We want to add a lunar rover to our range of wooden model kits: a wind-up, two-seat, four-wheeled moon buggy at 1:15 of a vehicle about 3 m long. The buyers are adults and teenagers who like a long evening of building and then want it to do something on the table. It sells in the middle of our price range, so cost matters, but it has to work the first time. Plan on 10,000 kits a year.

One winding by hand should take it 3 m across a hard floor, with all four wheels driven. It has to stay fully wound until somebody lets it go, with a control they can reach while it stands on the floor. People will push it forward by hand, and that mustn't fight the drive. It should also fold the way such a rover travelled: seats down, wheels tucked in, both ends of the chassis over the floor. When you open it, the wheels should spring out by themselves. Deployed, it must fit a display case of 225 x 155 x 115 mm inside, antenna up, and weigh no more than 250 g. No batteries.

The customer builds it without glue or tools, and everything ships in our existing flat box, 370 x 170 x 35 mm inside. The contract maker is a laser-cutting shop that packs kits. They have no moulding or metalworking, and nobody there can fit or adjust pieces by hand. They can buy in a few simple stock items.

## Design

**What 3 m and 250 g ask of the drive**

At 1:15 the vehicle is 200 mm long. A 144 mm wheelbase and wheels of 56 mm over the tread give that. One wheel turn covers 56π = 176 mm, so 3 m needs 17 turns. I estimate the mass at 200 g. Rolling should then take about 3.7 N mm at the wheels together, and starting about 8. Both figures are still to be tested. At rest each wheel carries 0.5 N, or 1 N if the model rocks on two.

**Decisions**

1. **One sheet for every cut piece.** All 254 cut pieces are 3 mm birch plywood. Solid wood of this thickness would split along the grain at the teeth and thin leaves. The laser needs no tool for any shape, which suits 89 different pieces at 10,000 kits. Bevel gears and turned shafts are out, so everything is built from flat profiles.

2. **Fits instead of glue.** Most tabs are 0.08 mm wider than their slots, and many are split so that they spring. Waxed journals are 0.3 mm smaller than their bores. The slots are one board thickness wide, so boards must be sorted to 3 ±0.05 mm.

3. **A flat steel spring with a step-up.**
   - A cord pulled off a 6.4 mm shaft would need 17 × 6.4π = 340 mm of draw, and the floor is 92 mm long.
   - A strip of 3 x 0.35 x 1400 mm lies in a drum 35 mm inside, round a 15 mm hub. It makes about 20.2 coils wound and 15.0 run down, so it gives 5.2 turns.
   - Gearing of 26:7 makes 19.3 wheel turns from that, or 3.4 m.
   - The spring is bought to give 100 N mm fully wound. I expect 47 at the end of the run.

4. **One motor in the middle, with gears across the folds.** A motor at each end would mean two windings and two releases. This drum is also 46.8 mm across, and the end sections' lower decks are only 40.4 mm wide. From the barrel, two 9-tooth idlers lead to each end, where a pair of 12-tooth gears drives the left and right shafts.
   - The idlers part when a section folds. Their pointed teeth find the gaps again.
   - The last mesh is at right angles, between flat gears.
   - Each shaft has two 7-tooth pinions side by side. As the arm folds, the outer one rolls into mesh while the inner one leaves.
   - Teeth are module 2, 2.7 mm thick on most gears. Module 1 would halve that.

5. **Friction decides whether it runs.** The idlers turn on 3 mm beech pins, which have less than half the friction radius of the 6.7 mm plywood journals. I estimate that the waxed train passes 45%. The wheels then get 100 × 7/26 × 0.45 = 12 N mm, falling to 5.7. Dry, at about 25%, they would get 6.7, which is less than starting needs. The customer therefore has to wax teeth and journals.

6. **Holding the winding.**
   - Two leaves cut from the floor, 2 mm wide and 31.5 mm long, click into a 12-tooth ratchet wheel. Lifting one by 1.1 mm strains it 3 × 2 × 1.1 / (2 × 31.5²) = 0.3%.
   - A friction brake at the barrel's 26 mm pitch radius would need 100/26/0.2 = 19 N of steady pressure on waxed wood. Instead, a lever drops a tooth into a pinion that meshes with the barrel and sees only 27 N mm at a full winding. It stands 10° short of the line of centres, so the load holds it in.
   - The lever comes out through the right side frame. A leaf of the bottom deck holds it at START and at STOP.

7. **Folding and springing out.** Each end section turns 120° over the floor, and each wheel arm turns 90° downward. The model's weight pushes the deployed arms against their stops, so the spring only has to lift the wheels. A 13 g wheel 36 mm from its pivot needs about 5 N mm, plus the arm's own weight. One stock rubber band over each pair of arms does this, where torsion springs would mean four fitted metal parts. I expect 10 to 30 N mm from the band, to be tested.
   - A latch under each section holds it flat and catches the folded arms. To free them on opening, the floor box needs a ramp that swings the latch as the section comes down, and then lets its hook rise into the slot; its shape is still to be worked out. The latch's hook leans 6° and takes up slack. It bears 3.3 mm above the latch's pivot and 48.5 mm from it, which adds 4°. It stays unwaxed, since it holds only while friction exceeds tan 10° = 0.18. Dry wood runs from about 0.25 to 0.5, so a lean of 15°, which needs tan 19° = 0.34, could slip.

8. **Wheels that overrun.** Each hub has four loose pawls in a 12-tooth ring, so a wheel turns forward freely on its shaft. The ring and its cover sit between two discs, which are joined by four spacers and laced with one rubber strip.

9. **Seats, antenna and camera.** Leaves of the side frames click into notched discs on the seats, and the pans fold up first. The mast turns in split friction eyes. Its plug clicks under the bottom deck, so it stays in when the model is turned over for winding. For transport it is pulled out and pressed into two hooks on the left side.

**Making the kit**
- Laser: all plywood pieces, with the face grain along the prongs, the console column and most leaves. The ratchet's two leaves lie across it.
- Bought: one mainspring, four beech pins, four rubber strips, six bands and a small block of wax. The spring comes in a clip that stays on until it lies in the drum, as it pulls with 47 N mm even when run down.
- There is no wiring. The only routed items are the treads and bands.

**Building it**
1. Wax teeth and journals, but not the latch hooks or the lever's notches.
2. Stack gear, drum, arbor and spring, hold the coils down while the clip comes off, and add the ratchet wheel. Set them on the bottom deck with the corner walls, deck post, key peg, brake pinion and idlers, then close with the floor.
3. Add rails, console, bulkheads, seats, side frames, lever and lever stop. Then clip on the key and press in the two mast hooks.
4. Build the arms, slide in their shafts from the inner side, and build the sections round the arms. Hinge them on, then fit latches, nose plates and bands.
5. Fit pawls and wheels. A retainer snaps over each split shaft end and keeps the wheel on.
6. Add equipment plates, mast and camera.

Bands and treads can be replaced from outside. A broken mainspring means opening the floor box.

**Check against the brief**

| Target | Verdict |
|---|---|
| 1:15 | Met: 201 mm long over the latch buttons |
| Case 225 x 155 x 115 mm | Met: 201 x 139 x 103 mm, over treads and raised dish |
| 250 g | Met on an estimate of 200 g, from 250 cm³ of plywood at 0.7 g/cm³, 12 g of spring and 15 g of rubber; to be weighed |
| 3 m, four wheels driven | Turns give 3.4 m; friction to be tested |
| Stays wound, reachable control | Positive tooth, side lever; to be tested |
| Pushed forward freely | Overrunning hubs; to be tested |
| Folds, wheels spring out | Folding: movements provided. Springing out by themselves: missed, as the latch button has to be pinched to free the wheels; band force to be tested |
| No glue, tools or batteries | No glue or batteries: met. Pressing the fits home by hand: to be tested |
| Flat box | Met: pieces up to 109 mm long, about 250 cm³ of plywood in 2,200 cm³ |
| Laser shop, simple stock items | No hand fitting, if boards come sorted. Not shown that such boards, and a mainspring with both ends bent into hooks, are stock items: suppliers have to be asked |
| Works first time, a long evening's building | Not shown; needs timed trial builds by customers |
| 10,000 a year, middle price | No tooling; not costed: boards, laser time, bought items and packing have to be priced before release |

**Weak spots still open**
- Nothing stops overwinding except a warning in the instructions. Strong fingers can then put about 450 N mm on the drive. So the key must be made to slip at 150 to 300 N mm, which clears a full winding with its friction and allows for dry wood's spread of two. This guard is missing so far: how the key slips is still to be worked out, and the drive to be tested at 300.
- Below 8/(0.45 × 7/26) = 66 N mm of spring torque, a stopped model won't start again by itself.
- The lever engages only where the pinion offers a gap.
- Pushed backward, the pawls bite and the train resists.
- Pawls fall by their own weight, so only the low ones drive.
- A bare push on the latch button loads the hook, and may jam it once friction there exceeds about 0.24, as dry wood's mostly does. The instructions therefore have the button pinched against the top deck, which takes its push off the hook.
- Over its 2.6 mm of height the latch hook takes up 2.6 × tan 6° = 0.27 mm of slack, where 15° would give 0.70. Its tip comes up 0.5 mm clear of the slot's edge as drawn; the fit is to be tested on cut pieces.
- Every piece is cut free, so sorting and packing them is labour still to be costed.

The model that follows has neither the slipping key nor the ramp yet. Both must be in before the kit is sold. You have also still to say whether the limits on restarting, engaging the lever and pushing backward suit your customers.

design.py (build123d, millimetres) builds the pieces and their assembly, and ends with product, the parts list, where each made piece names the folder of its shop programs. Its other words: bodies: what moves as one, the first standing still; joins: how the copies of a body hold; joints: a tree, each at 0 in the pose drawn; stops: copies that meet at the end of a range; couples: gears, screws, belts and cables; followers: pushed along until they touch; rolls: how it runs on the floor; springs: their two ends; order: each copy with the way it comes from, and how far; show: about six seconds of the product at work; along: threaded on before the wire is fixed; limbs: a latch, tab or flap that bends as part of its piece; yearly: how many are made in a year; spec: the ratings, loads, sizes and flows of such a product; drives: what moves each axis. Part 1 of 2:

FILE: design.py
"""Wind-up lunar rover, 1:15: a glueless kit of laser-cut birch plywood with a spring drive to all four wheels."""
from math import acos, atan2, cos, degrees, hypot, pi, radians, sin, sqrt, tan

from build123d import *

# The nose points to -y and the driver's left is +x. Decks are drawn in x and y, lengthwise plates in y and z,
# cross plates in x and z. On the wheel sections and arms, y counts from the axle toward the end of the vehicle.

# Sheet and fits
T, SORTED = 3, 0.05  # boards are sanded and sorted to this, plus or minus; another batch is cut with its own T
# The face grain runs along a piece's longer side, or along this axis of its drawing, which its leaves, necks or prongs follow
GRAIN = {"Floor": "Y", "Bottom deck": "Y", "Wishbone": "X", "Upright": "Y", "Console post": "Y", "Arbor": "Y", "Winding key": "Y", "Mast pin": "Y"}
GRIP = 0.08  # a tab is so much wider than its mortise
PLAY = 0.3  # a waxed journal is so much smaller than its bore
GAP = 0.2  # between faces that pass each other
LEAD_IN = 0.4
SPLIT = 0.2  # the slit that lets a tab or a friction eye spring
NARROWEST = 2.3
NOTCH, NOSE, LEAF_SLIT, LEAF_TIP = 0.5, 1.5, 0.8, 1.6  # of a detent: depth, radius, room round the leaf, its end past the nose
PIN = 3.6
TAB = 4.2
PIVOT_BORE = 4.6  # a square pin of one thickness turns in it
PLUG_RAMP, PLUG_TIP = 0.6, 2  # of a split plug that is pulled by hand: the back of its barbs, and its end past the plate
CUT = Mode.SUBTRACT
ENDS = (-1, 1)  # front, rear
SIDES = (1, -1)  # left, right
CORNERS = [(side, end) for end in ENDS for side in SIDES]

# Levels of the undersides
BOTTOM_Z = 15.5
GEAR_Z = BOTTOM_Z + T + GAP
FLOOR_Z = 25
FLOOR_TOP = FLOOR_Z + T
SPIDER_Z = 31.3
TOP_Z = SPIDER_Z + T

# Floor box
FLOOR_X, FLOOR_Y = 47.4, 46
CHAMFER_X, CHAMFER_Y = 35, 27
CHAMFER_TURN = degrees(atan2(FLOOR_Y - CHAMFER_Y, CHAMFER_X - FLOOR_X))
WALL_X, WALL_Y = 40.5, 32
WALL_CORNERS = [(1, -1), (-1, -1), (1, 1)]
POST_X, POST_Y, POST_TAB = -30.3, 31.7, 8
FRAME_TABS_Y = (-21.5, 25)
FRAME_BOTTOM, FRAME_TOP = 13.5, 31.4
WINDOW_REAR = 10
SLAT_PITCH, SLAT_WIDTH, SLAT_FIRST, SLAT_ROWS = 6, 2.8, -38, 14
RAIL_X, RAIL_TOP, RAIL_HEEL = 10.5, 32.3, 41.4
FOOT, FOOT_SLIDE, RAIL_FOOT_Y = 2.6, 1.6, 38.1  # a foot drops through the floor and slides under it
BULKHEADS_Y, BULKHEAD_TAB_X = (-37.3, 32.5, 37.3), 15.7
HOOKS_Y, HOOK_LAP, HOOK_X = (-9, WINDOW_REAR - T / 2), 0.8, 57.3

# Gears: module 2, clock teeth
MODULE, TOOTH, ADDENDUM, DEDENDUM = 2, 2.7, 1.6, 2.6
IDLER_ADDENDUM, AXLE_TOOTH, AXLE_DEDENDUM, PINION_DEDENDUM, PINION_ROOT = 2.3, 2.5, 3, 2.4, 2.4
BARREL_TEETH, IDLER_TEETH, AXLE_TEETH, PINION_TEETH = 26, 9, 12, 7
LEVER_BORE, SPINDLE_BORE, BARREL_BORE, SOCKET_BORE = 8, 7, 14, 20
IDLER_PIN, IDLER_SEAT, SPINDLE_SPACER, SHOULDER = 3, 2.85, 9, 2.8
AXLE_Y, AXLE_Z = 72, 28
AXLE_GEAR_X = AXLE_TEETH * MODULE / 2
SECTION_IDLER_TURN = -98.8  # seen from the left axle gear
BRAKE_TURN = 208  # seen from the barrel

# Spring motor: 5.2 turns from 100 down to 47 N mm, geared up 26:7 for a run of 3.4 m. The waxed train passes 45%, so the
# wheels get 12 down to 5.7 N mm, and need 3.7 to roll and 8 to start. The kit has no stop work, and its booklet warns
# against overwinding; until the key is made to slip, fingers can put 0.45 N m on hooks, arbor, clicks and brake, which is untested
ARBOR, ARBOR_NECK, ARBOR_HEAD = 11, 10, 1.8
HUB_RADIUS, HUB_Z = 7.5, GEAR_Z + T + 0.15  # wider than the barrel's bore, the hub keeps the arbor in
DRUM_INSIDE, DRUM_PINS, DRUM_PIN_RADIUS = 17.5, 3, 20.4
DRUM_OUTSIDE = BARREL_TEETH * MODULE / 2 - DEDENDUM  # flush with the gear's roots, so that the idlers' tips pass it
STRIP, STRIP_WIDTH, STRIP_SLIT, SPRING_HALF_TURNS, SPRING_HOOK = 0.35, 3, 0.5, 36, 3.2
RATCHET_TEETH, RATCHET_ROOT, RATCHET_TIP = 12, 9.7, 10.8
CLICK_Y, CLICK_WIDTH, CLICK_LENGTH = RATCHET_ROOT, 2, 32
PRONG_X, KEY_X, KEY_BOW, FINGER_HOLE = 6.5, 33, 7, 9
KEY_PEG, KEY_PEG_ROOT, KEY_PRONG, KEY_BARB = 9, 23, 1.2, 0.3

# Start lever
LEVER_X, LEVER_Y, LEVER_STOP_X = -42, -8.5, -44.5
LEVER_START, LEVER_SWING = 220, 80
LEVER_NECK, LEVER_LAP, LEVER_TOOTH = 4, 16, 7.8
LEVER_SHORT = 10  # at STOP the tooth stands so many degrees before the line of centres, and the load holds it in
LEVER_SPINDLE_TURN = 180
LEVER_LEAF_LENGTH, LEVER_LEAF_WIDTH, LEVER_LEAF_LIFT = 30, 2.8, 2
LEVER_NOSE, LEVER_PRELOAD = 1.2, 0.5  # left unwaxed, it takes 2 to 3 N at the knob
LEVER_LEAF_X = LEVER_X + LEVER_BORE / 2

# Wheel sections
HINGE_Y, HINGE_Z, HINGE_BORE, FOLD = 48.3, 31.5, 8.5, 120
HINGE_BACK = HINGE_Y - AXLE_Y
WEB_EYE, LOBE, LOBE_TURNS = 3.3, 4.4, (147, 166, 200, 241)  # foot of its ramp, its crest from and to, end of its lead
TONGUE_X, TONGUE_ROOT, TONGUE_TIP, TONGUE_LIFT = (3, 7.4), 19, HINGE_Y + 0.4, 1.9
BRACKET_Y, BRACKET_TAB_X, BRACKET_POST_X, CAP_TABS_X = 15.5, 15.7, 9.5, (23, 29.4)
WEB_X, WEB_TABS_Y, WEB_FOOT_Y, NECK_TAB = 3.4, (-19.8, -7.5), -13.5, 5.4
TIE_X, TIE_Y = 7, 11
RIB_X, RIB_STEM = 17, 8
NOSE_Y, NOSE_HIGH_X, NOSE_LOW_X, NOSE_TAB = 20.5, 6.2, 9.1, 4.8
LATCH_Y, LATCH_Z, LATCH_SWING, LATCH_HOOK = 16, 12.2, 13, (34.2, 39.5)
HOOK_HEIGHT, HOOK_LEAN = 2.6, 6  # left unwaxed, it locks from a friction of 0.18; the button is pinched to the top deck, so that its push doesn't load it
LUG_X, LUG_TAB, LUG_NECK_Y = T + GAP, 6, 16.5
CATCH_Y, CATCH_LAP, CATCH_BOTTOM, CATCH_NECK, CATCH_TOP, CATCH_RAMP = 6, 11.7, 9.8, 13.5, 13.3, 25
PEG_X, PEG_Y = 15.3, 18
BAND, BAND_WIDTH, BAND_Z = 1, 1.5, 37.6

# Wheel arms
PIVOT_X, PIVOT_Z, PIVOT_EYE, ARM_BORE, ARM_FOLD = 25.5, 22.8, 6.4, 7.5, 90
PIVOT_FLANK_X = 20  # the eye's inner side is flat, and the teeth of the section's idler pass it
PINION_X, UPRIGHT_X, BACKING_X = 24.5, 32.2, 56.6
PINIONS = 2  # side by side on each shaft: the outer one rolls into mesh as the arm folds
COLLAR_X = PINION_X + (PINIONS - 0.5) * T
UPRIGHT_TAB_Y, UPRIGHT_LUG, BACKING_TAB_Y, HOOK_Y, LINK_WIDTH = 10, 5, 6.5, 7.8, 8
CATCH_BAR = 36.3
SHAFT, SHAFT_END, SHAFT_BORE, SHAFT_LAP = 6.4, 5.6, 7.4, 44
SHAFT_BARB, SHAFT_SPLIT = 0.3, 48

# Wheels
WHEEL_X, RIM, WHEEL_EYE, BACKING_BORE = 61.5, 25, 21, 26.5
LOOPS, LACE_WIDTH, LACE, LACE_SLOT = 14, 6, 1, 21.9
SPACERS, SPACER_RADIUS, SPACER_WIDTH, CLUTCH_RADIUS = 4, 17, 5, 19.3
HUB_BORE, RETAINER = 9.5, 11
CARRIER_X = BACKING_X + T + GAP
RETAINER_X = WHEEL_X + 1.5 * T + GAP
PAWLS, PAWL_RADIUS, PAWL_HEAD, PAWL_LENGTH, PAWL_TURN, PAWL_SWING = 4, 7.2, 4, 6.6, 50, 28
CLUTCH_TEETH, CLUTCH_TIP, CLUTCH_ROOT, CLUTCH_TURN, CLUTCH_FACE = 12, 11.2, 12.8, 24, 12

# Seats; posts are drawn from the seat's pivot, before they lean
SEAT_Y, SEAT_Z, SEAT_LEAN, SEAT_BORE = 25, 30.4, 3, 9
SEAT_FOLD = 90 + SEAT_LEAN
INNER_POST_X, OUTER_POST_X = RAIL_X + T + GAP, FLOOR_X - GAP - T / 2
INNER_POST_TOP, OUTER_POST_TOP = 47.3, 52.3
INNER_FINGERS, OUTER_FINGERS = (34.3, 41), (36.8, 43.8)
PAN_PIVOT, PAN_EYE, BACK_FACE, BACK_FOOT = (0.5, 22), 3.9, 2.8, 29.8
LATTICE_X = (19.8, 30.2, 40.4)
SEAT_LEAF_LENGTH, SEAT_LEAF_WIDTH, SEAT_LEAF_LIFT = 13.2, 1.1, 2.3
SEAT_LEAF_Z = SEAT_Z - SEAT_BORE / 2

# Console and the equipment plates at its foot
CONSOLE_Y, CONSOLE_Z, CONSOLE_TILT = 5.2, 77, 13
CONSOLE_HALF, CONSOLE_HEIGHT, CONSOLE_FEET_Y = 7.5, 22.7, (-33.6, 28.1)
CONSOLE_POST_TAB, CONSOLE_CHEEK_TAB, CONSOLE_PANEL_TAB = -6.6, -5.4, 11
COLUMN_Y, COLUMN, LATTICE, LATTICE_Z, LATTICE_PITCH, LATTICE_HOLES = -0.3, 5.4, 2.6, 37.5, 4.6, 7
EQUIPMENT_X, EQUIPMENT_Y, EQUIPMENT_TAB, EQUIPMENT_PIN_Z, EQUIPMENT_PIN = -5, -21.5, 6.5, 6.4, 5.4

# Mast and dish
MAST_X, KNEE_Y, KNEE_Z, MAST_LINK, MAST_LEAN = 23.5, -41.3, 45.3, 39.5, 13
MAST_BORE, MAST_EYE, MAST_STOP, MAST_TOOTH = 6.6, 5.8, 4.3, 15
MAST_WIDTH, MAST_PRONG, MAST_BARB = 4, 1.6, 0.2
MAST_NECK = TAB + 2 * MAST_BARB  # the barbs pass its mortise in the floor
KNEE_PIN_TURN, KNEE_RANGE = -45, (-5, 100)
DISH_TILT, DISH_RANGE = 3, (-3, 85)
FACETS, DISH_CONE, DISH_BACK, DISH_APEX, FACET_TAB, DISH_RIB_RADIUS, DISH_BACK_RADIUS = 8, 22, 6.3, 11.5, 10.3, 8.5, 12

# Camera
CAMERA_X, SOCKET_Y = -11.7, 17
LENS_Y, LENS_Z, CAMERA_TILT, CAMERA_KEY, CAMERA_TOP, CAMERA_LIP = -93.3, 50.8, 8, 6.2, 4.8, 0.6


def polar(radius, angle, centre=(0, 0)):
    return centre[0] + radius * cos(radians(angle)), centre[1] + radius * sin(radians(angle))


def turned(point, angle, centre=(0, 0)):
    return polar(hypot(*point), degrees(atan2(point[1], point[0])) + angle, centre)


def bearing(start, end):
    return degrees(atan2(end[1] - start[1], end[0] - start[0]))


def centres(teeth, other):
    return (teeth + other) * MODULE / 2


def meshed(at, teeth, turn, other_at, other_teeth):
    """The turn at which the other gear has a gap for this one's tooth."""
    line = bearing(at, other_at)
    return line + 180 + 180 / other_teeth - (turn - line) * teeth / other_teeth


# The rear train: barrel, floor idler, section idler, left axle gear. The front one mirrors it.
SECTION_IDLER = polar(centres(IDLER_TEETH, AXLE_TEETH), SECTION_IDLER_TURN, (AXLE_GEAR_X, AXLE_Y))
_first, _second, _across = centres(BARREL_TEETH, IDLER_TEETH), centres(IDLER_TEETH, IDLER_TEETH), hypot(*SECTION_IDLER)
FLOOR_IDLER = polar(_first, bearing((0, 0), SECTION_IDLER) - degrees(acos((_first**2 + _across**2 - _second**2) / (2 * _first * _across))))
BRAKE = polar(centres(BARREL_TEETH, PINION_TEETH), BRAKE_TURN)
LEVER = (LEVER_X, LEVER_Y)
_slant = radians(180 - LEVER_START + LEVER_SWING)
LEVER_STOP = (LEVER_STOP_X, LEVER_Y + (LEVER_NECK / 2 + (LEVER_X - LEVER_STOP_X + T / 2) * sin(_slant)) / cos(_slant) + (PIN + GRIP) / 2)
BRAKE_PHASE = bearing(BRAKE, LEVER) + 8
BARREL_PHASE = meshed(BRAKE, PINION_TEETH, BRAKE_PHASE, (0, 0), BARREL_TEETH)


class Span(BaseSketchObject):
    """A rectangle between two x and two y, with corners of a radius."""

    def __init__(self, x0, x1, y0, y1, radius=0, mode=Mode.ADD):
        face = Face(Wire.make_polygon([(x0, y0), (x1, y0), (x1, y1), (x0, y1)]))
        super().__init__(face.fillet_2d(radius, face.vertices()) if radius else face, mode=mode)


class Outline(BaseSketchObject):
    """A polygon of (x, y) and (x, y, corner radius); twin "x" or "y" adds its mirror image in that coordinate."""

    def __init__(self, *corners, twin=None, mode=Mode.ADD):
        if twin:
            corners += tuple((-x, y, *r) if twin == "x" else (x, -y, *r) for x, y, *r in reversed(corners))
        face = Face(Wire.make_polygon([corner[:2] for corner in corners]))
        for x, y, *radius in corners:
            if radius:
                face = face.fillet_2d(radius[0], [face.vertices().sort_by_distance((x, y, 0))[0]])
        super().__init__(face, mode=mode)


class Profile(BaseSketchObject):
    """A closed run of points; a pair of points in the run is an arc through the first to the second."""

    def __init__(self, *run, mode=Mode.ADD):
        ends = [step[1] if isinstance(step[0], tuple) else step for step in run]
        edges = [Edge.make_three_point_arc(start, *step) if isinstance(step[0], tuple) else Edge.make_line(start, step)
                 for start, step in zip(ends[-1:] + ends, run)]
        super().__init__(Face(Wire(edges)), mode=mode)


class Tab(BaseSketchObject):
    """A tight tab with a lead-in, from its root toward the angle way; those of middling width are always split."""

    def __init__(self, x, y, way, width=TAB, length=T, grip=GRIP, split=False):
        half = (width + grip) / 2
        side = [(-LEAD_IN, half), (length - LEAD_IN, half), (length, half - LEAD_IN / 2)]
        if split or TAB <= width < 2 * T and grip > 0:
            side += [(length, SPLIT / 2), (length - T + LEAD_IN, SPLIT / 2)]
        corners = side + [(a, -b) for a, b in reversed(side)]
        super().__init__(Face(Wire.make_polygon([turned(corner, way, (x, y)) for corner in corners])))


class Mortise(BaseSketchObject):
    """A hole for a tab, one thickness wide, lying along the angle way."""

    def __init__(self, x=0, y=0, way=0, width=TAB, thick=T):
        super().__init__(Pos(x, y) * Rot(0, 0, way) * Face.make_rect(width, thick), mode=CUT)


class Disc(BaseSketchObject):
    def __init__(self, x, y, diameter, mode=Mode.ADD):
        super().__init__(Pos(x, y) * Face(Wire.make_circle(diameter / 2)), mode=mode)


def sector(radius, start, end, mode=Mode.ADD):
    Profile((0, 0), polar(radius, start), (polar(radius, (start + end) / 2), polar(radius, end)), mode=mode)


def hooked_foot(y, way):
    """Its toe points along way, under the floor."""
    sole, toe = FLOOR_Z - T + 0.3, FOOT / 2 + FOOT_SLIDE
    corners = ((-FOOT / 2, FLOOR_TOP), (-FOOT / 2, sole), (toe, sole), (toe, FLOOR_Z - GAP), (toe - LEAD_IN, FLOOR_Z), (FOOT / 2, FLOOR_Z), (FOOT / 2, FLOOR_TOP))
    Outline(*((y + way * along, z) for along, z in corners))


def split_plug(root, end, prong, barb):
    """Two sprung prongs point down from the level root, and their barbs click under a plate whose underside lies at end."""
    half, gap = TAB / 2, TAB / 2 - prong
    Outline((half, root + LEAD_IN), (half, end), (half + barb, end - PLUG_RAMP), (half + barb, end - PLUG_RAMP - GAP), (half - LEAD_IN, end - PLUG_TIP), twin="x")
    Span(-gap, gap, end - PLUG_TIP - T, root, gap - 0.05, CUT)


def strip_hook(radius, way, width):
    """An end of the mainspring, or its slit: a leg from the radius inward (-1) or outward (1), and a toe that points the way of the pull."""
    knee = radius + way * SPRING_HOOK
    return [(-width / 2, width / 2, radius - way * STRIP / 2, knee), (-way * width / 2, way * (SPRING_HOOK + width), knee - width / 2, knee + width / 2)]


def detent_leaf(length, width, nose=NOSE, preload=0):
    """Cut from a plate beside a bore: its face lies on y = 0, its root toward -x, and its nose stands at the origin."""
    rise = PLAY / 2 + NOTCH + preload
    half, room = sqrt(rise * (2 * nose - rise)), LEAF_SLIT + preload
    Span(-length, LEAF_TIP + 2 * SPLIT, -width - room, room, mode=CUT)
    Span(-length, LEAF_TIP, -width, 0)
    Profile((-half, 0), ((0, rise), (half, 0)))


def pin_seat(x, y):
    """Its six flats crush on an idler's pin, and so grip it over the whole scatter of pin and cut"""
    with Locations((x, y)):
        RegularPolygon(IDLER_SEAT / 2, 6, major_radius=False, mode=CUT)


def cross_bore(across=SHAFT_END):
    Mortise(0, 0, 0, across)
    Mortise(0, 0, 90, SHAFT_END)


def gear_teeth(count, addendum=ADDENDUM, dedendum=DEDENDUM, tooth=TOOTH, pointed=False):
    """Cycloidal teeth, rolled by half the pinion's pitch circle, with a tooth on +x; the pinion's flare at the root."""
    pitch, roll = count * MODULE / 2, PINION_TEETH * MODULE / 4

    def flank(height):
        reach, rolling = pitch + height, roll if height > 0 else -roll
        centre = pitch + rolling
        rolled = acos(min((centre**2 + roll**2 - reach**2) / (2 * centre * rolling), 1)) * roll / pitch if height else 0
        lag = acos(min((centre**2 + reach**2 - roll**2) / (2 * centre * reach), 1))
        return reach, degrees(tooth / 2 / pitch - abs(rolled - lag) * (1 if height > 0 else -1))

    heights = (-dedendum, -dedendum / 2, 0, addendum / 2, addendum)
    root, low, middle, high, tip = [flank(height) if height else (pitch, degrees(tooth / 2 / pitch)) for height in heights]
    if count == PINION_TEETH:
        root = root[0], degrees(PINION_ROOT / 2 / root[0])
    run = []
    for turn in (360 * k / count for k in range(count)):
        near, far = (lambda p: polar(p[0], turn - p[1])), (lambda p: polar(p[0], turn + p[1]))
        crown = [(near(high), polar(tip[0], turn))] if pointed else [(near(high), near(tip)), (polar(tip[0] + 0.15, turn), far(tip))]
        run += [near(root), (near(low), near(middle)), *crown, (far(high), far(middle)), (far(low), far(root))]
    Profile(*run)


def saw_teeth(count, first, second, turn, face=0, mode=Mode.ADD):
    """Ratchet teeth: over the angle of each face the radius goes from the first to the second."""
    Outline(*(polar(radius, turn + 360 * k / count + lag) for k in range(count) for radius, lag in ((first, 0), (second, face))), mode=mode)


def journal(diameter, notches=(), nose=NOSE):
    with BuildPart() as disc:
        with BuildSketch():
            Circle(diameter / 2)
            Mortise(width=PIN)
            for turn in notches:
                Disc(*polar(diameter / 2 - NOTCH + nose + 0.05, turn), 2 * nose + 0.1, CUT)
        extrude(amount=T / 2, both=True)
    return disc.part


def headed_pin(head, shank, length, rise=2.7, step=0):
    """A T pin; its head bears on y = 0 and its shank points to -y. What is pressed on it stops a step short of the head."""
    with BuildPart() as pin:
        with BuildSketch():
            Outline((head[0], 0), (head[1], 0), (head[1], rise, 0.8), (head[0], rise, 0.8))
            Tab(0, 0, -90, shank, length)
            if step:
                Span(-SHOULDER, SHOULDER, -step, 0)
        extrude(amount=T / 2, both=True)
    return pin.part


def plain_pin(width, length):
    with BuildPart() as pin:
        with BuildSketch():
            for way in (90, -90):
                Tab(0, 0, way, width, length / 2)
        extrude(amount=T / 2, both=True)
    return pin.part


# ---------------------------------------------------------------- floor box


def deck_blank():
    Outline((CHAMFER_X, -FLOOR_Y, 3), (FLOOR_X, -CHAMFER_Y), (FLOOR_X, CHAMFER_Y), (CHAMFER_X, FLOOR_Y, 3), twin="x")
    for side, end in WALL_CORNERS:
        Mortise(side * WALL_X, end * WALL_Y, side * end * CHAMFER_TURN)
    Mortise(POST_X, POST_Y, 90, POST_TAB)
    Disc(*BRAKE, SPINDLE_BORE, CUT)


def make_floor():
    full, short, slit = [(21, 39)], [(34.4, 39)], 0.3
    left = {-38: [(27.5, 33)], -32: [(21, 35.5)], -14: short, -8: short, 28: [(21, 38.4)], 34: [(21, 35.5)], 40: [(21, 33)]}
    right = {-38: [(21, 33)], -32: [(21, 35.5)], -20: [(21, 25.5), (33.2, 39)], -14: [(20.5, 24), (35, 38.6)], -8: [(21, 36.4)],
             10: short, 16: short, 28: [(21, 26.8), (33.6, 38.4)], 34: [(21, 26.8), (33.6, 37.6)], 40: [(21, 33)]}
    with BuildPart() as floor:
        with BuildSketch():
            deck_blank()
            for side, rows in zip(SIDES, (left, right)):
                Tab(side * FLOOR_X, FRAME_TABS_Y[0], 90 - side * 90)
                for y in range(SLAT_FIRST, SLAT_FIRST + SLAT_ROWS * SLAT_PITCH, SLAT_PITCH):
                    for inner, outer in rows.get(y, full):
                        with Locations((side * (inner + outer) / 2, y)):
                            SlotOverall(outer - inner, SLAT_WIDTH, mode=CUT)
                # Seats of the rails and bulkheads
                Mortise(side * RAIL_X, RAIL_FOOT_Y - FOOT_SLIDE / 2, 90, FOOT + FOOT_SLIDE)
                for end in ENDS:
                    Mortise(side * RAIL_X, end * FLOOR_Y, 90, 2 * (FLOOR_Y - RAIL_HEEL))
                for y in BULKHEADS_Y:
                    Mortise(side * BULKHEAD_TAB_X, y, 0, PIN)
                # Room for the seat posts, upright and folded
                Span(side * (RAIL_X - T / 2), side * 18.4, SEAT_Y - 4.8, SEAT_Y + 4.8, mode=CUT)
                Span(side * (OUTER_POST_X - T / 2 - GAP), side * FLOOR_X, SEAT_Y - 4.5, SEAT_Y + 4.5, mode=CUT)
                for x in (INNER_POST_X, OUTER_POST_X):
                    Mortise(side * x, 4.2, 90, 8.6, T + 2 * GAP)
                for x, width in ((EQUIPMENT_X + T / 2, TAB), (EQUIPMENT_X - T / 2, PIN)):
                    Mortise(x, EQUIPMENT_Y + side * EQUIPMENT_TAB, 90, width)
            for y in CONSOLE_FEET_Y:
                Mortise(0, y + FOOT_SLIDE / 2, 90, FOOT + FOOT_SLIDE)
            Disc(*LEVER, SPINDLE_BORE, CUT)
            Mortise(MAST_X, KNEE_Y, 90, MAST_NECK)
            # A tongue under each hinge: its tip springs up behind the lobe of the left web, and holds the section folded
            for end in ENDS:
                Span(-TONGUE_X[1], TONGUE_X[1], end * (FLOOR_Y - 1), end * FLOOR_Y, mode=CUT)
                Span(TONGUE_X[0] - slit, TONGUE_X[1] + slit, end * TONGUE_ROOT, end * FLOOR_Y, mode=CUT)
                Span(*TONGUE_X, end * TONGUE_ROOT, end * TONGUE_TIP)
            # The ratchet wheel runs in the floor, against two clicks that are cut from it
            Circle(RATCHET_TIP + PLAY / 2, mode=CUT)
            with PolarLocations(0, 2):
                Outline((-CLICK_LENGTH, CLICK_Y - slit), (1, CLICK_Y - slit), (1, CLICK_Y + CLICK_WIDTH + 1.5),
                        (-CLICK_LENGTH, CLICK_Y + CLICK_WIDTH + slit), mode=CUT)
                Span(-CLICK_LENGTH, -0.5, CLICK_Y, CLICK_Y + CLICK_WIDTH)
        extrude(amount=T / 2, both=True)
    return floor.part


def make_bottom_deck():
    with BuildPart() as deck:
        with BuildSketch():
            deck_blank()
            for side in SIDES:
                for y in FRAME_TABS_Y:
                    Tab(side * FLOOR_X, y, 90 - side * 90)
            Circle(SOCKET_BORE / 2, mode=CUT)
            Disc(*LEVER, LEVER_BORE, CUT)
            with Locations(Pos(LEVER_LEAF_X, LEVER_Y) * Rot(180, 0, 0) * Rot(0, 0, 90)):
                detent_leaf(LEVER_LEAF_LENGTH, LEVER_LEAF_WIDTH, LEVER_NOSE, LEVER_PRELOAD)
            Mortise(*LEVER_STOP, 90, PIN)
            Mortise(MAST_X, KNEE_Y, 90)
            Mortise(KEY_X, 0, 90, KEY_PEG)
            Disc(KEY_X + KEY_BOW + 1, 0, FINGER_HOLE, CUT)  # a fingertip gets behind the stowed key
            for end in ENDS:
                pin_seat(FLOOR_IDLER[0], end * FLOOR_IDLER[1])
                Span(-T / 2 - GAP, T / 2 + GAP, end * LATCH_HOOK[0], end * LATCH_HOOK[1], mode=CUT)
                # The section's idler dips through here as the section folds
                Disc(SECTION_IDLER[0], end * SECTION_IDLER[1], IDLER_TEETH * MODULE + 2 * (IDLER_ADDENDUM + GAP), CUT)
        extrude(amount=T / 2, both=True)
    return deck.part


def side_frame(window_front):
    Outline((-25.5, FRAME_BOTTOM, 2), (31.2, FRAME_BOTTOM, 2), (31.2, SEAT_Z), (20.2, 34.3), (17.5, FRAME_TOP, 3), (-25.5, FRAME_TOP, 3))
    Disc(SEAT_Y, SEAT_Z, 12.4)
    Disc(SEAT_Y, SEAT_Z, SEAT_BORE, CUT)
    Span(window_front, WINDOW_REAR, BOTTOM_Z + T, FLOOR_Z, mode=CUT)
    for y in FRAME_TABS_Y:
        Mortise(y, BOTTOM_Z + T / 2)
    Mortise(FRAME_TABS_Y[0], FLOOR_Z + T / 2)
    # A leaf whose nose drops into the notches of the seat's journal
    with Locations((SEAT_Y, SEAT_LEAF_Z)):
        detent_leaf(SEAT_LEAF_LENGTH, SEAT_LEAF_WIDTH)


def make_right_frame():
    slant = radians(LEVER_START - 180)
    with BuildPart() as frame:
        with BuildSketch():
            # At START the lever lies against the front end of the window
            side_frame(LEVER_Y - (FLOOR_X + T + LEVER_X) * tan(slant) - LEVER_NECK / 2 / cos(slant))
            Outline((-7.2, FLOOR_Z), (-6.6, FLOOR_Z - 1.2), (-2.6, FLOOR_Z - 1.2), (-2, FLOOR_Z))
        extrude(amount=T / 2, both=True)
    return frame.part


def make_left_frame():
    with BuildPart() as frame:
        with BuildSketch():
            side_frame(-17.7)
            for y in HOOKS_Y:
                Span(y - T / 2, y + T / 2, BOTTOM_Z + T - HOOK_LAP, FLOOR_Z + HOOK_LAP, mode=CUT)
        extrude(amount=T / 2, both=True)
    return frame.part


def make_stowing_hook():
    """The link of the folded mast is pressed into the notch behind its tip."""
    low, high = BOTTOM_Z + T - HOOK_LAP - GRIP / 2, FLOOR_Z + HOOK_LAP + GRIP / 2
    inner, seat = HOOK_X - T + GRIP, high - MAST_WIDTH / 2
    with BuildPart() as hook:
        with BuildSketch():
            Outline((FLOOR_X, low), (FLOOR_X + T + 1, low), (60.5, 23, 1.5), (60.5, 31, 1.2), (HOOK_X, 31, 1.2), (HOOK_X, high), (FLOOR_X, high))
            Outline((HOOK_X, high), (HOOK_X, seat), (inner, seat), (inner, high - LEAD_IN), (inner - LEAD_IN, high), mode=CUT)
            Tab(FLOOR_X, (low + high) / 2, 180, FLOOR_Z - BOTTOM_Z - T, 6, grip=0)
        extrude(amount=T / 2, both=True)
    return hook.part


def make_corner_wall():
    with BuildPart() as wall:
        with BuildSketch():
            Span(-6, 13, BOTTOM_Z + T, FLOOR_Z)
            Tab(0, FLOOR_Z, 90)
            Tab(0, BOTTOM_Z + T, -90)
            Span(-3, 7, 20.6, 22.9, mode=CUT)
        extrude(amount=T / 2, both=True)
    return wall.part


def make_deck_post():
    with BuildPart() as post:
        with BuildSketch():
            Span(-6, 6, BOTTOM_Z + T, FLOOR_Z)
            Tab(0, FLOOR_Z, 90, POST_TAB)
            Tab(0, BOTTOM_Z + T, -90, POST_TAB)
        extrude(amount=T / 2, both=True)
    return post.part


def make_rail():
    with BuildPart() as rail:
        with BuildSketch():
            Span(-HINGE_Y, HINGE_Y, FLOOR_TOP, RAIL_TOP)
            for y in (-RAIL_HEEL - FOOT / 2, RAIL_FOOT_Y):
                hooked_foot(y, 1)
            Disc(SEAT_Y, SEAT_Z, 8.6)
            Span(-15, 15, FLOOR_TOP, FLOOR_TOP + 0.5, mode=CUT)  # over the clicks
            step = BULKHEADS_Y[2] + T / 2  # the end bulkheads stand against it, and keep the feet from sliding out
            for end, heel in zip(ENDS, (RAIL_HEEL, RAIL_HEEL + FOOT_SLIDE)):
                Disc(end * HINGE_Y, HINGE_Z, 12.4)
                Outline(*((end * y, z) for y, z in ((step, FLOOR_TOP), (heel, FLOOR_TOP), (heel, FLOOR_Z + 0.3), (HINGE_Y, FLOOR_Z + 0.3),
                                                    (HINGE_Y, 35.5), (44, 35.5), (41, 33.2), (step, 33.2))))
                Disc(end * HINGE_Y, HINGE_Z, HINGE_BORE, CUT)
            Disc(SEAT_Y, SEAT_Z, PIVOT_BORE, CUT)
        extrude(amount=T / 2, both=True)
    return rail.part


def make_bulkhead():
    """Its tabs reach on under the floor, where the left one keeps the floor idler down on its pin."""
    with BuildPart() as bulkhead:
        with BuildSketch():
            Outline((19, FLOOR_TOP), (19, 30.5, 1), (15.3, 35, 1), twin="x")
            for side in SIDES:
                Tab(side * BULKHEAD_TAB_X, FLOOR_TOP, -90, PIN, 2 * T)
                Span(side * RAIL_X - T / 2, side * RAIL_X + T / 2, FLOOR_TOP, RAIL_TOP, mode=CUT)
        extrude(amount=T / 2, both=True)
    return bulkhead.part


# ---------------------------------------------------------------- spring motor, gears and brake


def make_barrel_gear():
    with BuildPart() as gear:
        with BuildSketch():
            gear_teeth(BARREL_TEETH)
            Circle(BARREL_BORE / 2, mode=CUT)
            with PolarLocations(0, DRUM_PINS):
                Mortise(DRUM_PIN_RADIUS, 0, 90, PIN)
        extrude(amount=T / 2, both=True)
    return gear.part


def make_drum():
    with BuildPart() as drum:
        with BuildSketch():
            Circle(DRUM_OUTSIDE)
            Circle(DRUM_INSIDE, mode=CUT)
            with PolarLocations(0, DRUM_PINS):
                Mortise(DRUM_PIN_RADIUS, 0, 90, PIN)
            with Locations(Rot(0, 0, -BARREL_PHASE)):
                for leg in strip_hook(DRUM_INSIDE, 1, STRIP_SLIT):
                    Span(*leg, mode=CUT)
        extrude(amount=T / 2, both=True)
    return drum.part


def make_mainspring():
    """Partly wound; each end is bent twice, into a hook that its pull can't draw out"""
    first, last = HUB_RADIUS + STRIP / 2 + 0.05, DRUM_INSIDE - STRIP / 2 - 0.05
    step = (last - first) / SPRING_HALF_TURNS
    coil = lambda half_turns, offset: polar(first + step * half_turns + offset, 90 + 180 * half_turns)
    outward = [(coil(k + 0.5, STRIP / 2), coil(k + 1, STRIP / 2)) for k in range(SPRING_HALF_TURNS)]
    inward = [(coil(k + 0.5, -STRIP / 2), coil(k, -STRIP / 2)) for k in reversed(range(SPRING_HALF_TURNS))]
    with BuildPart() as spring:
        with BuildSketch():
            Profile(coil(0, STRIP / 2), *outward, coil(SPRING_HALF_TURNS, -STRIP / 2), *inward)
            for leg in strip_hook(HUB_RADIUS, -1, STRIP) + strip_hook(DRUM_INSIDE, 1, STRIP):
                Span(*leg)
        extrude(amount=STRIP_WIDTH / 2, both=True)
    return spring.part


def make_arbor():
    """Its head carries the key socket."""
    with BuildPart() as arbor:
        with BuildSketch():
            Outline((7.5, BOTTOM_Z - ARBOR_HEAD, 0.8), (7.5, BOTTOM_Z), twin="x")
            Tab(0, BOTTOM_Z, 90, ARBOR, HUB_Z - BOTTOM_Z)
            Tab(0, HUB_Z, 90, ARBOR_NECK, 2 * T)
        extrude(amount=T / 2, both=True)
    return arbor.part


def make_key_socket():
    with BuildPart() as socket:
        with BuildSketch():
            Circle(SOCKET_BORE / 2 - GAP)
            Mortise(width=ARBOR)
            for side in SIDES:
                Mortise(0, side * PRONG_X, 90, PIN, T + GAP)
        extrude(amount=T / 2, both=True)
    return socket.part


def make_barrel_journal():
    with BuildPart() as disc:
        with BuildSketch():
            Circle((BARREL_BORE - PLAY) / 2)
            Mortise(width=ARBOR)
        extrude(amount=T / 2, both=True)
    return disc.part


def make_spring_hub():
    with BuildPart() as hub:
        with BuildSketch():
            Circle(HUB_RADIUS)
            Mortise(width=ARBOR_NECK)
            for leg in strip_hook(HUB_RADIUS, -1, STRIP_SLIT):
                Span(*leg, mode=CUT)
        extrude(amount=T / 2, both=True)
    return hub.part


def make_ratchet_wheel():
    with BuildPart() as wheel:
        with BuildSketch():
            saw_teeth(RATCHET_TEETH, RATCHET_TIP + 0.1, RATCHET_ROOT, 90)
            Circle(RATCHET_TIP, mode=Mode.INTERSECT)
            Mortise(width=ARBOR_NECK)
        extrude(amount=T / 2, both=True)
    return wheel.part


def make_winding_key():
    with BuildPart() as key:
        with BuildSketch():
            Outline((9, -12), (9, -7, 2), (13, -3, 3), (13, KEY_BOW, 4), twin="x")
            for side in SIDES:
                Tab(side * PRONG_X, -12, -90, PIN, grip=-GAP)
            Mortise(0, -12, 90, 2 * (ARBOR_HEAD + PLAY), T + 2 * PLAY)  # over the arbor's head
            Mortise()
        extrude(amount=T / 2, both=True)
    return key.part


def make_key_peg():
    """It is shut in between the decks, and the stowed key clicks over its prongs."""
    deck, room = BOTTOM_Z + T, TAB / 2 + KEY_BARB + GAP
    with BuildPart() as peg:
        with BuildSketch():
            Span(-KEY_PEG / 2 - T / 2, KEY_PEG / 2 + T / 2, deck, FLOOR_Z)
            Tab(0, deck, -90, KEY_PEG)
            Span(-room, room, BOTTOM_Z, KEY_PEG_ROOT, mode=CUT)
            split_plug(KEY_PEG_ROOT, BOTTOM_Z - T, KEY_PRONG, KEY_BARB)
        extrude(amount=T / 2, both=True)
    return peg.part


def make_dowel():
    return plain_pin(PIN, 2 * T)


def make_idler():
    """Its pointed teeth find the gaps of its mate as the section unfolds."""
    with BuildPart() as gear:
        with BuildSketch():
            gear_teeth(IDLER_TEETH, IDLER_ADDENDUM, pointed=True)
            Circle((IDLER_PIN + GAP) / 2, mode=CUT)
        extrude(amount=T / 2, both=True)
    return gear.part


def make_idler_pin():
    with BuildPart() as pin:
        Cylinder(IDLER_PIN / 2, FLOOR_Z - BOTTOM_Z, align=(Align.CENTER, Align.CENTER, Align.MIN))
        chamfer(pin.edges().filter_by(GeomType.CIRCLE), LEAD_IN)
    return pin.part


def make_axle_gear():
    """Its gaps are deep and wide enough for the pinions to tip in them as the arm folds."""
    with BuildPart() as gear:
        with BuildSketch():
            gear_teeth(AXLE_TEETH, dedendum=AXLE_DEDENDUM, tooth=AXLE_TOOTH)
            Circle(SPINDLE_BORE / 2, mode=CUT)
        extrude(amount=T / 2, both=True)
    return gear.part


def make_pinion():
    with BuildPart() as pinion:
        with BuildSketch():
            gear_teeth(PINION_TEETH, dedendum=PINION_DEDENDUM)
            Mortise(0, 0, 90, PIN)
        extrude(amount=T / 2, both=True)
    return pinion.part


def make_gear_post():
    """A shoulder holds the journal down, and the head stands clear above the gear."""
    with BuildPart() as post:
        with BuildSketch():
            Outline((SHOULDER, BOTTOM_Z + 2 * T), (SHOULDER, GEAR_Z + T + GAP), (5.5, GEAR_Z + T + GAP), (5.5, FLOOR_Z), twin="x")
            Tab(0, BOTTOM_Z + 2 * T, -90, PIN, 2 * T)
            Tab(0, FLOOR_Z, 90)
        extrude(amount=T / 2, both=True)
    return post.part


def make_spindle():
    """Journal, pinion or lever, spacer and journal are pressed home against its step, which gives the end float."""
    return headed_pin((-5, 5), PIN, 4 * T + 2 * GAP, step=2 * GAP)


def make_spindle_spacer():
    """It fills the box above the pinion or lever, and is wider than the floor's bore."""
    return journal(SPINDLE_SPACER)


def make_lever_stop():
    return headed_pin((-(PIN + GRIP) / 2, 4), PIN, 2 * T + GAP, 2)


def make_spindle_journal():
    return journal(SPINDLE_BORE - PLAY)


def make_lever_journal():
    """A leaf of the bottom deck drops into its notches at START and STOP."""
    return journal(LEVER_BORE - PLAY, (-LEVER_SPINDLE_TURN, LEVER_SWING - LEVER_SPINDLE_TURN), LEVER_NOSE)


def make_start_lever():
    tooth = bearing(LEVER, BRAKE) + LEVER_SHORT - (LEVER_START - LEVER_SWING)
    with BuildPart() as lever:
        with BuildSketch():
            Outline((0, LEVER_NECK / 2), (13, LEVER_NECK / 2), (14.5, 3.2), (18.6, 3.2, 1), twin="y")
            Circle(4.6)
            with Locations(Rot(0, 0, tooth)):
                Outline((0, 2.2), (LEVER_TOOTH, 0.7, 0.5), twin="y")
            Mortise(0, 0, LEVER_SPINDLE_TURN - LEVER_START, PIN)
            Mortise(LEVER_LAP + T, 0, 0, 2 * T, T - GRIP)
        extrude(amount=T / 2, both=True)
    return lever.part


def make_lever_knob():
    with BuildPart() as knob:
        with BuildSketch():
            Outline((12.6, 12.8, 1), (17.8, 12.8, 1), (17.8, 17.6), (19.3, 18.8, 0.8), (19.3, 21.6, 0.8), (17.8, 22.8), (17.8, 30.6, 1.5), (12.6, 30.6, 1))
            Mortise(LEVER_LAP - T, GEAR_Z + T / 2, 0, 2 * T)
        extrude(amount=T / 2, both=True)
    return knob.part


# ---------------------------------------------------------------- wheel sections


def nose_tabs(x, width):
    for side in SIDES:
        Tab(side * x, NOSE_Y, 90, width)


def make_lower_deck():
    back, edge = FLOOR_Y - AXLE_Y, 20.2
    with BuildPart() as deck:
        with BuildSketch():
            # The latch's band hangs on a peg, behind a finger that keeps it on
            Outline((15, back), (edge, -20, 2), (edge, 22, 0.8), (PEG_X + 2.4, 22, 0.8), (PEG_X + 2.4, CATCH_Y), (PEG_X - 1.2, CATCH_Y),
                    (PEG_X - 1.2, PEG_Y), (PEG_X + 1.2, PEG_Y), (PEG_X + 1.2, NOSE_Y), twin="x")
            nose_tabs(NOSE_LOW_X, NOSE_TAB)
            pin_seat(SECTION_IDLER[0], SECTION_IDLER[1] - AXLE_Y)
            for side in SIDES:
                Mortise(side * AXLE_GEAR_X, 0, 0, PIN)
                Mortise(side * LUG_X, LATCH_Y, 90, LUG_TAB)
        extrude(amount=T / 2, both=True)
    return deck.part


def make_nose_packer():
    """It slides under the heads of the latch's lugs, and the nose plate shuts it in."""
    with BuildPart() as packer:
        with BuildSketch():
            Span(-12.7, 12.7, 15, NOSE_Y)
            nose_tabs(NOSE_LOW_X, TAB)
            for side in SIDES:
                Mortise(side * LUG_X, LUG_NECK_Y - T / 2, 90, T)
        extrude(amount=T / 2, both=True)
    return packer.part


def make_middle_deck():
    back, edge, wing = -19, 20.2, BRACKET_Y + T / 2 + GAP
    with BuildPart() as deck:
        with BuildSketch():
            Outline((edge, back, 1), (edge, wing), (23.5, wing), (23.5, NOSE_Y, 1.2), twin="x")
            Mortise(width=RIB_STEM)
            for side in SIDES:
                Span(side * (BRACKET_POST_X - T / 2), side * (RAIL_X + T / 2 + GAP), back, -BRACKET_Y + T / 2, mode=CUT)
                Mortise(side * BRACKET_POST_X, BRACKET_Y, 0, T + GAP)
                for y in (-BRACKET_Y, BRACKET_Y):
                    Mortise(side * BRACKET_TAB_X, y, 0, PIN)
                Mortise(side * AXLE_GEAR_X, 0)
                Mortise(side * WEB_X, WEB_FOOT_Y, 90)
                Mortise(side * TIE_X, TIE_Y - 1, 90)
        extrude(amount=T / 2, both=True)
    return deck.part


def upper_mortises():
    for side in SIDES:
        Mortise(side * WEB_X, WEB_TABS_Y[1], 90, PIN)
        Mortise(side * TIE_X, TIE_Y, 90)
        Mortise(side * CAMERA_X, SOCKET_Y, 90)


def make_spider_deck():
    cap_in, cap_out, cap_near, cap_far = 20, 33, 12.2, 19.3
    with BuildPart() as deck:
        with BuildSketch():
            Outline((12, -BRACKET_Y - T / 2), (12, -12, 1), (15, -10, 1), (cap_in, -14), (cap_in, -cap_far, 1.5), (cap_out, -cap_far, 1.5),
                    (cap_out, -cap_near, 1.5), (25.5, -cap_near), (16.5, -4, 3), (16.5, 4, 3), (25.5, cap_near), (cap_out, cap_near, 1.5),
                    (cap_out, cap_far, 1.5), (cap_in, cap_far, 1.5), (cap_in, 14), (13, 7.8, 0.8), (11.3, 9.5, 0.8), (14.7, 12.6, 1),
                    (14.7, NOSE_Y, 1), twin="x")
            nose_tabs(NOSE_HIGH_X, TAB)
            upper_mortises()
            Mortise(width=RIB_STEM)
            for side, end in CORNERS:
                for x in CAP_TABS_X:
                    Mortise(side * x, end * BRACKET_Y, 0, PIN)
        extrude(amount=T / 2, both=True)
    return deck.part


def make_top_deck():
    # The end of the neck comes down on the floor when the section is folded
    heel = (HINGE_Z - FLOOR_TOP + (TOP_Z + T - HINGE_Z) * cos(radians(FOLD))) / sin(radians(FOLD))
    neck = RAIL_X - T / 2 - GAP
    with BuildPart() as deck:
        with BuildSketch():
            Outline((neck, HINGE_BACK - heel, 2), (neck, 0), (10, 8.5), (14.7, 13, 1), (14.7, NOSE_Y, 1), twin="x")
            SlotOverall(40, 16)
            nose_tabs(NOSE_HIGH_X, NOSE_TAB)
            upper_mortises()
            Mortise(width=2 * RIB_X)
            with Locations((0, 5)):
                SlotOverall(12, 2.8, mode=CUT)
            Outline((0.7, 10.5, 0.5), (0.7, 14.5), (2, 16, 0.4), (0.5, 18.2, 0.4), twin="x", mode=CUT)
            for side in SIDES:
                Mortise(side * WEB_X, WEB_TABS_Y[0], 90, NECK_TAB)
                with Locations((side * 3.2, 11.2)):
                    SlotOverall(5, NARROWEST, rotation=90, mode=CUT)
        extrude(amount=T / 2, both=True)
    return deck.part


def make_hinge_web():
    """At the end of the fold its lobe drops off the tongue's tip, which then bears on the steep ramp."""
    spider, (foot, crest, back, lead) = -BRACKET_Y - T / 2, LOBE_TURNS
    with BuildPart() as web:
        with BuildSketch():
            with Locations((HINGE_BACK, HINGE_Z)):
                Circle(WEB_EYE)
                Profile((0, 0), polar(WEB_EYE, foot), polar(LOBE, crest), (polar(LOBE, (crest + back) / 2), polar(LOBE, back)), polar(WEB_EYE, lead))
            Span(HINGE_BACK - 5, HINGE_BACK + 5, TOP_Z, TOP_Z + T, mode=CUT)
            Outline((HINGE_BACK, HINGE_Z - WEB_EYE), (-19, FLOOR_TOP), (-4, FLOOR_TOP), (-4, SPIDER_Z), (spider, SPIDER_Z), (spider, TOP_Z), (HINGE_BACK, TOP_Z))
            Tab(WEB_FOOT_Y, FLOOR_TOP, -90)
            Tab(WEB_TABS_Y[0], TOP_Z, 90, NECK_TAB)
            Tab(WEB_TABS_Y[1], SPIDER_Z, 90, PIN, 2 * T)
            Mortise(HINGE_BACK, HINGE_Z, 0, PIN)
        extrude(amount=T / 2, both=True)
    return web.part


def make_deck_tie():
    with BuildPart() as tie:
        with BuildSketch():
            Span(TIE_Y - 5, BRACKET_Y - T / 2 - GAP, FLOOR_TOP, SPIDER_Z)
            Tab(TIE_Y - 1, FLOOR_TOP, -90)
            Tab(TIE_Y, SPIDER_Z, 90, length=2 * T)
        extrude(amount=T / 2, both=True)
    return tie.part


def make_cross_rib():
    with BuildPart() as rib:
        with BuildSketch():
            Outline((RIB_X, TOP_Z), (RIB_X, TOP_Z + T + 0.6), (RIB_X - 5, 40, 4), twin="x")
            Tab(0, TOP_Z, -90, RIB_STEM, TOP_Z - FLOOR_Z)
        extrude(amount=T / 2, both=True)
    return rib.part


def make_pivot_bracket():
    """The step stops the arm when it is out, the spur when it is folded; the left inner one keeps the section's idler down on its pin."""
    arm, step, spur = GEAR_Z + T + 0.3, PIVOT_Z + T / 2, PIVOT_X - T / 2
    post_in, post_out = BRACKET_POST_X - T / 2, BRACKET_POST_X + T / 2
    with BuildPart() as bracket:
        with BuildSketch():
            Outline((post_in, arm), (PIVOT_FLANK_X, arm), (22.2, 15, 0.5), (spur, 15), (spur, step), (33.2, step), (33.2, 25.6), (32.2, 26.4), (32.2, SPIDER_Z),
                    (20.4, SPIDER_Z), (20.4, FLOOR_Z), (post_out, FLOOR_Z), (post_out, SPIDER_Z), (post_in, SPIDER_Z))
            with Locations((PIVOT_X, PIVOT_Z)):
                sector(PIVOT_EYE, 240, 400)
                Circle(ARM_BORE / 2, mode=CUT)
            Tab(BRACKET_TAB_X, FLOOR_Z, 90, PIN, split=True)
            for x in CAP_TABS_X:
                Tab(x, SPIDER_Z, 90, PIN, split=x == CAP_TABS_X[1])
        extrude(amount=T / 2, both=True)
    return bracket.part


def make_nose_plate():
    foot = 9.5
    with BuildPart() as plate:
        with BuildSketch():
            Outline((11, foot, 1), (13.1, 13, 2), (10.1, 39.2, 2.5), twin="x")
            for side in SIDES:  # each opening takes the tabs of two decks
                for x, level, width in ((NOSE_LOW_X, BOTTOM_Z, NOSE_TAB), (NOSE_LOW_X, BOTTOM_Z + T, TAB), (NOSE_HIGH_X, SPIDER_Z, TAB), (NOSE_HIGH_X, TOP_Z, NOSE_TAB)):
                    Mortise(side * x, level + T / 2, 0, width)
            Outline((-4.7, 22.2, 1), (4.7, 22.2, 1), (0, 29, 1), mode=CUT)
            Span(-T / 2 - GAP, T / 2 + GAP, foot, 18.3, mode=CUT)
        extrude(amount=T / 2, both=True)
    return plate.part


def make_hinge_pin():
    return plain_pin(PIN, 2 * RAIL_X + T)


def make_hinge_journal():
    return journal(HINGE_BORE - PLAY)


def make_latch():
    """Its hook wedges the section to the floor box without slack; pinched up toward the top deck at the nose, it frees the section and the folded arms."""
    hook_far, hook_top = LATCH_HOOK[0] - AXLE_Y + 2 * GAP, BOTTOM_Z + HOOK_HEIGHT
    face = lambda z: LATCH_HOOK[1] - AXLE_Y - (z - BOTTOM_Z) * tan(radians(HOOK_LEAN))
    shoulder = turned((4.5, BOTTOM_Z - LATCH_Z), -LATCH_SWING, (LATCH_Y, LATCH_Z))
    shoulder = (NOSE_Y - 0.3, shoulder[1] + (shoulder[0] - NOSE_Y + 0.3) * tan(radians(LATCH_SWING)))
    with BuildPart() as latch:
        with BuildSketch():
            Outline((28.6, 9.5, 0.6), (28.6, 13.6, 0.4), (26.8, 13.6, 0.3), (26.4, 12.4), (shoulder[0], 12.4), shoulder, (LATCH_Y, 15.2), (-17, 15.2),
                    (-17, BOTTOM_Z), (-23, BOTTOM_Z), (-23, 15), (face(15), 15), (face(hook_top), hook_top), (face(hook_top) - 0.6, hook_top),
                    (hook_far, 15, 0.6), (hook_far, 13, 0.8), (-20, 11.4), (LATCH_Y - 6, 9), (LATCH_Y + 4, 9))
            Mortise(LATCH_Y, LATCH_Z, 0, T)
            Mortise(CATCH_Y, CATCH_LAP - T, 90, 2 * T, T - GRIP)
        extrude(amount=T / 2, both=True)
    return latch.part

def make_arm_catch():
    """The bar of a folding wishbone presses it down by a shallow ramp, and drops into the notch."""
    notch = PIVOT_Z - (CATCH_BAR - PIVOT_X) - GAP
    inner, outer = PIVOT_X - T / 2 - 0.3, PIVOT_X + T / 2 + 0.3
    crest = (outer + 0.6, CATCH_TOP)
    with BuildPart() as catch:
        with BuildSketch():
            Outline((5, 8.7), (12, CATCH_BOTTOM), (19, CATCH_BOTTOM), (31.8, 9.3, 0.6), (*polar(2.8, -CATCH_RAMP, crest), 0.8), crest,
                    (outer, CATCH_TOP), (outer, notch), (inner, notch), (inner, 15), (19, 15), (17.5, CATCH_NECK), (12, CATCH_NECK), (9, 15), twin="x")
            Mortise(0, CATCH_LAP + T, 90, 2 * T)
        extrude(amount=T / 2, both=True)
    return catch.part


def make_latch_lug():
    with BuildPart() as lug:
        with BuildSketch():
            Span(LATCH_Y - 3.9, LATCH_Y + 3.9, LATCH_Z, BOTTOM_Z)
            with Locations((LATCH_Y, LATCH_Z)):
                sector(3.9, 180, 360)
            Tab(LATCH_Y, BOTTOM_Z, 90, LUG_TAB, 3 * T)
            Span(LUG_NECK_Y, NOSE_Y, BOTTOM_Z + T, BOTTOM_Z + 2 * T, mode=CUT)
            Disc(LATCH_Y, LATCH_Z, PIVOT_BORE, CUT)
        extrude(amount=T / 2, both=True)
    return lug.part


def make_latch_pin():
    return plain_pin(T, 2 * LUG_X + T)


def make_latch_band():
    near, far = CATCH_Y - T / 2, CATCH_Y + T / 2
    with BuildPart() as band:
        with BuildSketch():
            hull = Outline((near, CATCH_BOTTOM), (far, CATCH_BOTTOM), (NOSE_Y, BOTTOM_Z), (NOSE_Y, BOTTOM_Z + T), (PEG_Y, BOTTOM_Z + T), (near, CATCH_NECK))
            offset(amount=BAND)
            add(hull, mode=CUT)
        extrude(amount=BAND_WIDTH / 2, both=True)
    return band.part


def make_unfolding_band():
    x = UPRIGHT_X + T / 2
    with BuildPart() as band:
        with BuildSketch():
            RectangleRounded(2 * (x + BAND), 2 * (HOOK_Y + BAND), BAND + 0.4)
            Rectangle(2 * x, 2 * HOOK_Y, mode=CUT)
        extrude(amount=BAND_WIDTH / 2, both=True)
    return band.part


# ---------------------------------------------------------------- wheel arms and wheels


def make_wishbone():
    half, end, lug = BRACKET_Y - T / 2 - GAP, BACKING_X - T / 2, PIVOT_X + PIVOT_EYE + GAP
    zigzag = [(CATCH_BAR + 1.2 * k, 1.2 * (k % 2)) for k in range(10)]
    root, fork, leg = UPRIGHT_X - T / 2 - 2 * GAP, COLLAR_X + 2 * GAP, 8.6  # clear of the axle gear when folded, and of the pinions
    with BuildPart() as wishbone:
        with BuildSketch():
            Outline((UPRIGHT_X + T / 2, UPRIGHT_LUG + GAP), (root, UPRIGHT_LUG + GAP), (root, 7), (fork, 7.6), (fork, leg), (23.2, leg, 0.8),
                    (23.2, half), (lug, half), (lug, 17.5), (47, 17.5, 2), (end, 9.6), twin="y")
            for way in SIDES:
                Tab(PIVOT_X, way * half, way * 90, PIN, T + GAP)
                Tab(end, way * BACKING_TAB_Y, 0, PIN)
                Mortise(UPRIGHT_X, way * UPRIGHT_TAB_Y, 90, T)
            Outline((CATCH_BAR, -1), (52, -1, 1), (52, 8, 1), (45.8, 14, 1), (CATCH_BAR, 14), mode=CUT)
            Outline(*((x, -13 + y) for x, y in zigzag), *((x, -6.5 + y) for x, y in reversed(zigzag)), mode=CUT)
        extrude(amount=T / 2, both=True)
    return wishbone.part


def make_arm_journal():
    return journal(ARM_BORE - PLAY)


def make_upright():
    base, gap, lip = PIVOT_Z + T / 2, LINK_WIDTH / 2 + GAP, BAND_Z + BAND_WIDTH + GAP
    with BuildPart() as upright:
        with BuildSketch():
            Outline((UPRIGHT_LUG, base - T), (UPRIGHT_LUG, base), (13.2, base), (12.6, 30, 8), (HOOK_Y, TOP_Z + T), (HOOK_Y, lip + 0.9),
                    (HOOK_Y + BAND, lip + 0.9), (HOOK_Y + BAND, lip), (10.1, lip), (10.1, 41.7, 1.2), (gap, 41.7, 0.8), (gap, TOP_Z), twin="x")
            for way in SIDES:
                Tab(way * UPRIGHT_TAB_Y, base, -90, T)
            Tab(0, TOP_Z, 90, PIN)
            Disc(0, AXLE_Z, SHAFT_BORE, CUT)
        extrude(amount=T / 2, both=True)
    return upright.part


def make_top_link():
    end = BACKING_X - T / 2
    with BuildPart() as link:
        with BuildSketch():
            Outline((COLLAR_X + 2 * GAP, LINK_WIDTH / 2, 1.5), (end, LINK_WIDTH / 2), twin="y")
            Tab(end, 0, 0)
            Mortise(UPRIGHT_X, 0, 90, PIN)
            Mortise(46, 0, 0, 8, NARROWEST)
        extrude(amount=T / 2, both=True)
    return link.part


def make_backing_disc():
    with BuildPart() as disc:
        with BuildSketch():
            Circle((BACKING_BORE - 3 * PLAY) / 2)  # the wheel runs on its shaft, clear of this rim
            Circle(SHAFT_BORE / 2, mode=CUT)
            Mortise(0, TOP_Z + T / 2 - AXLE_Z)
            for way in SIDES:
                Mortise(way * BACKING_TAB_Y, PIVOT_Z - AXLE_Z, 0, PIN)
        extrude(amount=T / 2, both=True)
    return disc.part


def make_inner_shaft_strip():
    step = CARRIER_X - T / 2
    with BuildPart() as strip:
        with BuildSketch():
            Span(COLLAR_X, UPRIGHT_X - T / 2 - GAP, -4.5, 4.5)
            Span(COLLAR_X, step, -SHAFT / 2, SHAFT / 2)
            Tab(COLLAR_X, 0, 180, PIN, PINIONS * T)
            Tab(step, 0, 0, SHAFT_END, RETAINER_X + T / 2 - step)
            Span(SHAFT_LAP, RETAINER_X + T, -T / 2, T / 2, mode=CUT)
        extrude(amount=T / 2, both=True)
    return strip.part


def make_outer_shaft_strip():
    start, step = UPRIGHT_X - T / 2 - GAP, CARRIER_X - T / 2
    with BuildPart() as strip:
        with BuildSketch():
            Span(start, step, -SHAFT / 2, SHAFT / 2)
            # The split end snaps through the hub retainer; its prongs are long enough to bend by their barbs
            half, waist, near, far = (SHAFT_END + GRIP) / 2, SHAFT_END / 2 - SHAFT_BARB, RETAINER_X - T / 2, RETAINER_X + T / 2
            Outline((step, half), (near, half), (near, waist), (far, waist), (far, SHAFT_END / 2), (far + 0.4, SHAFT_END / 2), (far + 1.5, waist - GAP), twin="y")
            Span(SHAFT_SPLIT, far + T, -1.5 * SHAFT_BARB, 1.5 * SHAFT_BARB, 0.4, CUT)
            Span(start, SHAFT_LAP, -(T - GRIP) / 2, (T - GRIP) / 2, mode=CUT)
        extrude(amount=T / 2, both=True)
    return strip.part


def make_pawl_carrier():
    socket = (PAWL_RADIUS, 0)
    with BuildPart() as carrier:
        with BuildSketch():
            Circle(CLUTCH_TIP - 0.5)
            cross_bore()
            with PolarLocations(0, PAWLS):
                Disc(*socket, PAWL_HEAD + PLAY, CUT)
                Outline(socket, polar(6, PAWL_TURN - 38, socket), polar(12, 47), polar(8.2, 32), polar(2.2, PAWL_TURN + PAWL_SWING + 42, socket), mode=CUT)
        extrude(amount=T / 2, both=True)
    return carrier.part


def make_pawl():
    with BuildPart() as pawl:
        with BuildSketch():
            Circle(PAWL_HEAD / 2)
            Profile((1, -1.1), ((4, -1.05), (PAWL_LENGTH - 0.35, -0.4)), (PAWL_LENGTH, 0.4), (1, 1.1))
        extrude(amount=T / 2, both=True)
    return pawl.part


def clutch_blank():
    Circle(CLUTCH_RADIUS)
    with PolarLocations(0, SPACERS):
        Mortise(SPACER_RADIUS + T / 2, 0, 90, SPACER_WIDTH, 2 * T)


def make_clutch_ring():
    with BuildPart() as ring:
        with BuildSketch():
            clutch_blank()
            saw_teeth(CLUTCH_TEETH, CLUTCH_ROOT, CLUTCH_TIP, CLUTCH_TURN, CLUTCH_FACE, CUT)
        extrude(amount=T / 2, both=True)
    return ring.part


def make_clutch_cover():
    with BuildPart() as cover:
        with BuildSketch():
            clutch_blank()
            Circle(HUB_BORE / 2, mode=CUT)
        extrude(amount=T / 2, both=True)
    return cover.part


def make_hub_journal():
    with BuildPart() as disc:
        with BuildSketch():
            Circle((HUB_BORE - PLAY) / 2)
            cross_bore()
        extrude(amount=T / 2, both=True)
    return disc.part


def make_hub_retainer():
    with BuildPart() as disc:
        with BuildSketch():
            Circle(RETAINER / 2)
            cross_bore(SHAFT_END - 2 * SHAFT_BARB)
        extrude(amount=T / 2, both=True)
    return disc.part


def wheel_disc(bore):
    with BuildPart() as disc:
        with BuildSketch():
            Circle(RIM)
            Circle(bore / 2, mode=CUT)
            with PolarLocations(0, SPACERS):
                Mortise(SPACER_RADIUS, 0, 90, PIN)
            with PolarLocations(0, LOOPS):
                Span(LACE_SLOT - NARROWEST, LACE_SLOT, -LACE_WIDTH / 2 - 0.15, LACE_WIDTH / 2 + 0.15, mode=CUT)
        extrude(amount=T / 2, both=True)
    return disc.part


def make_inner_wheel_disc():
    return wheel_disc(BACKING_BORE)
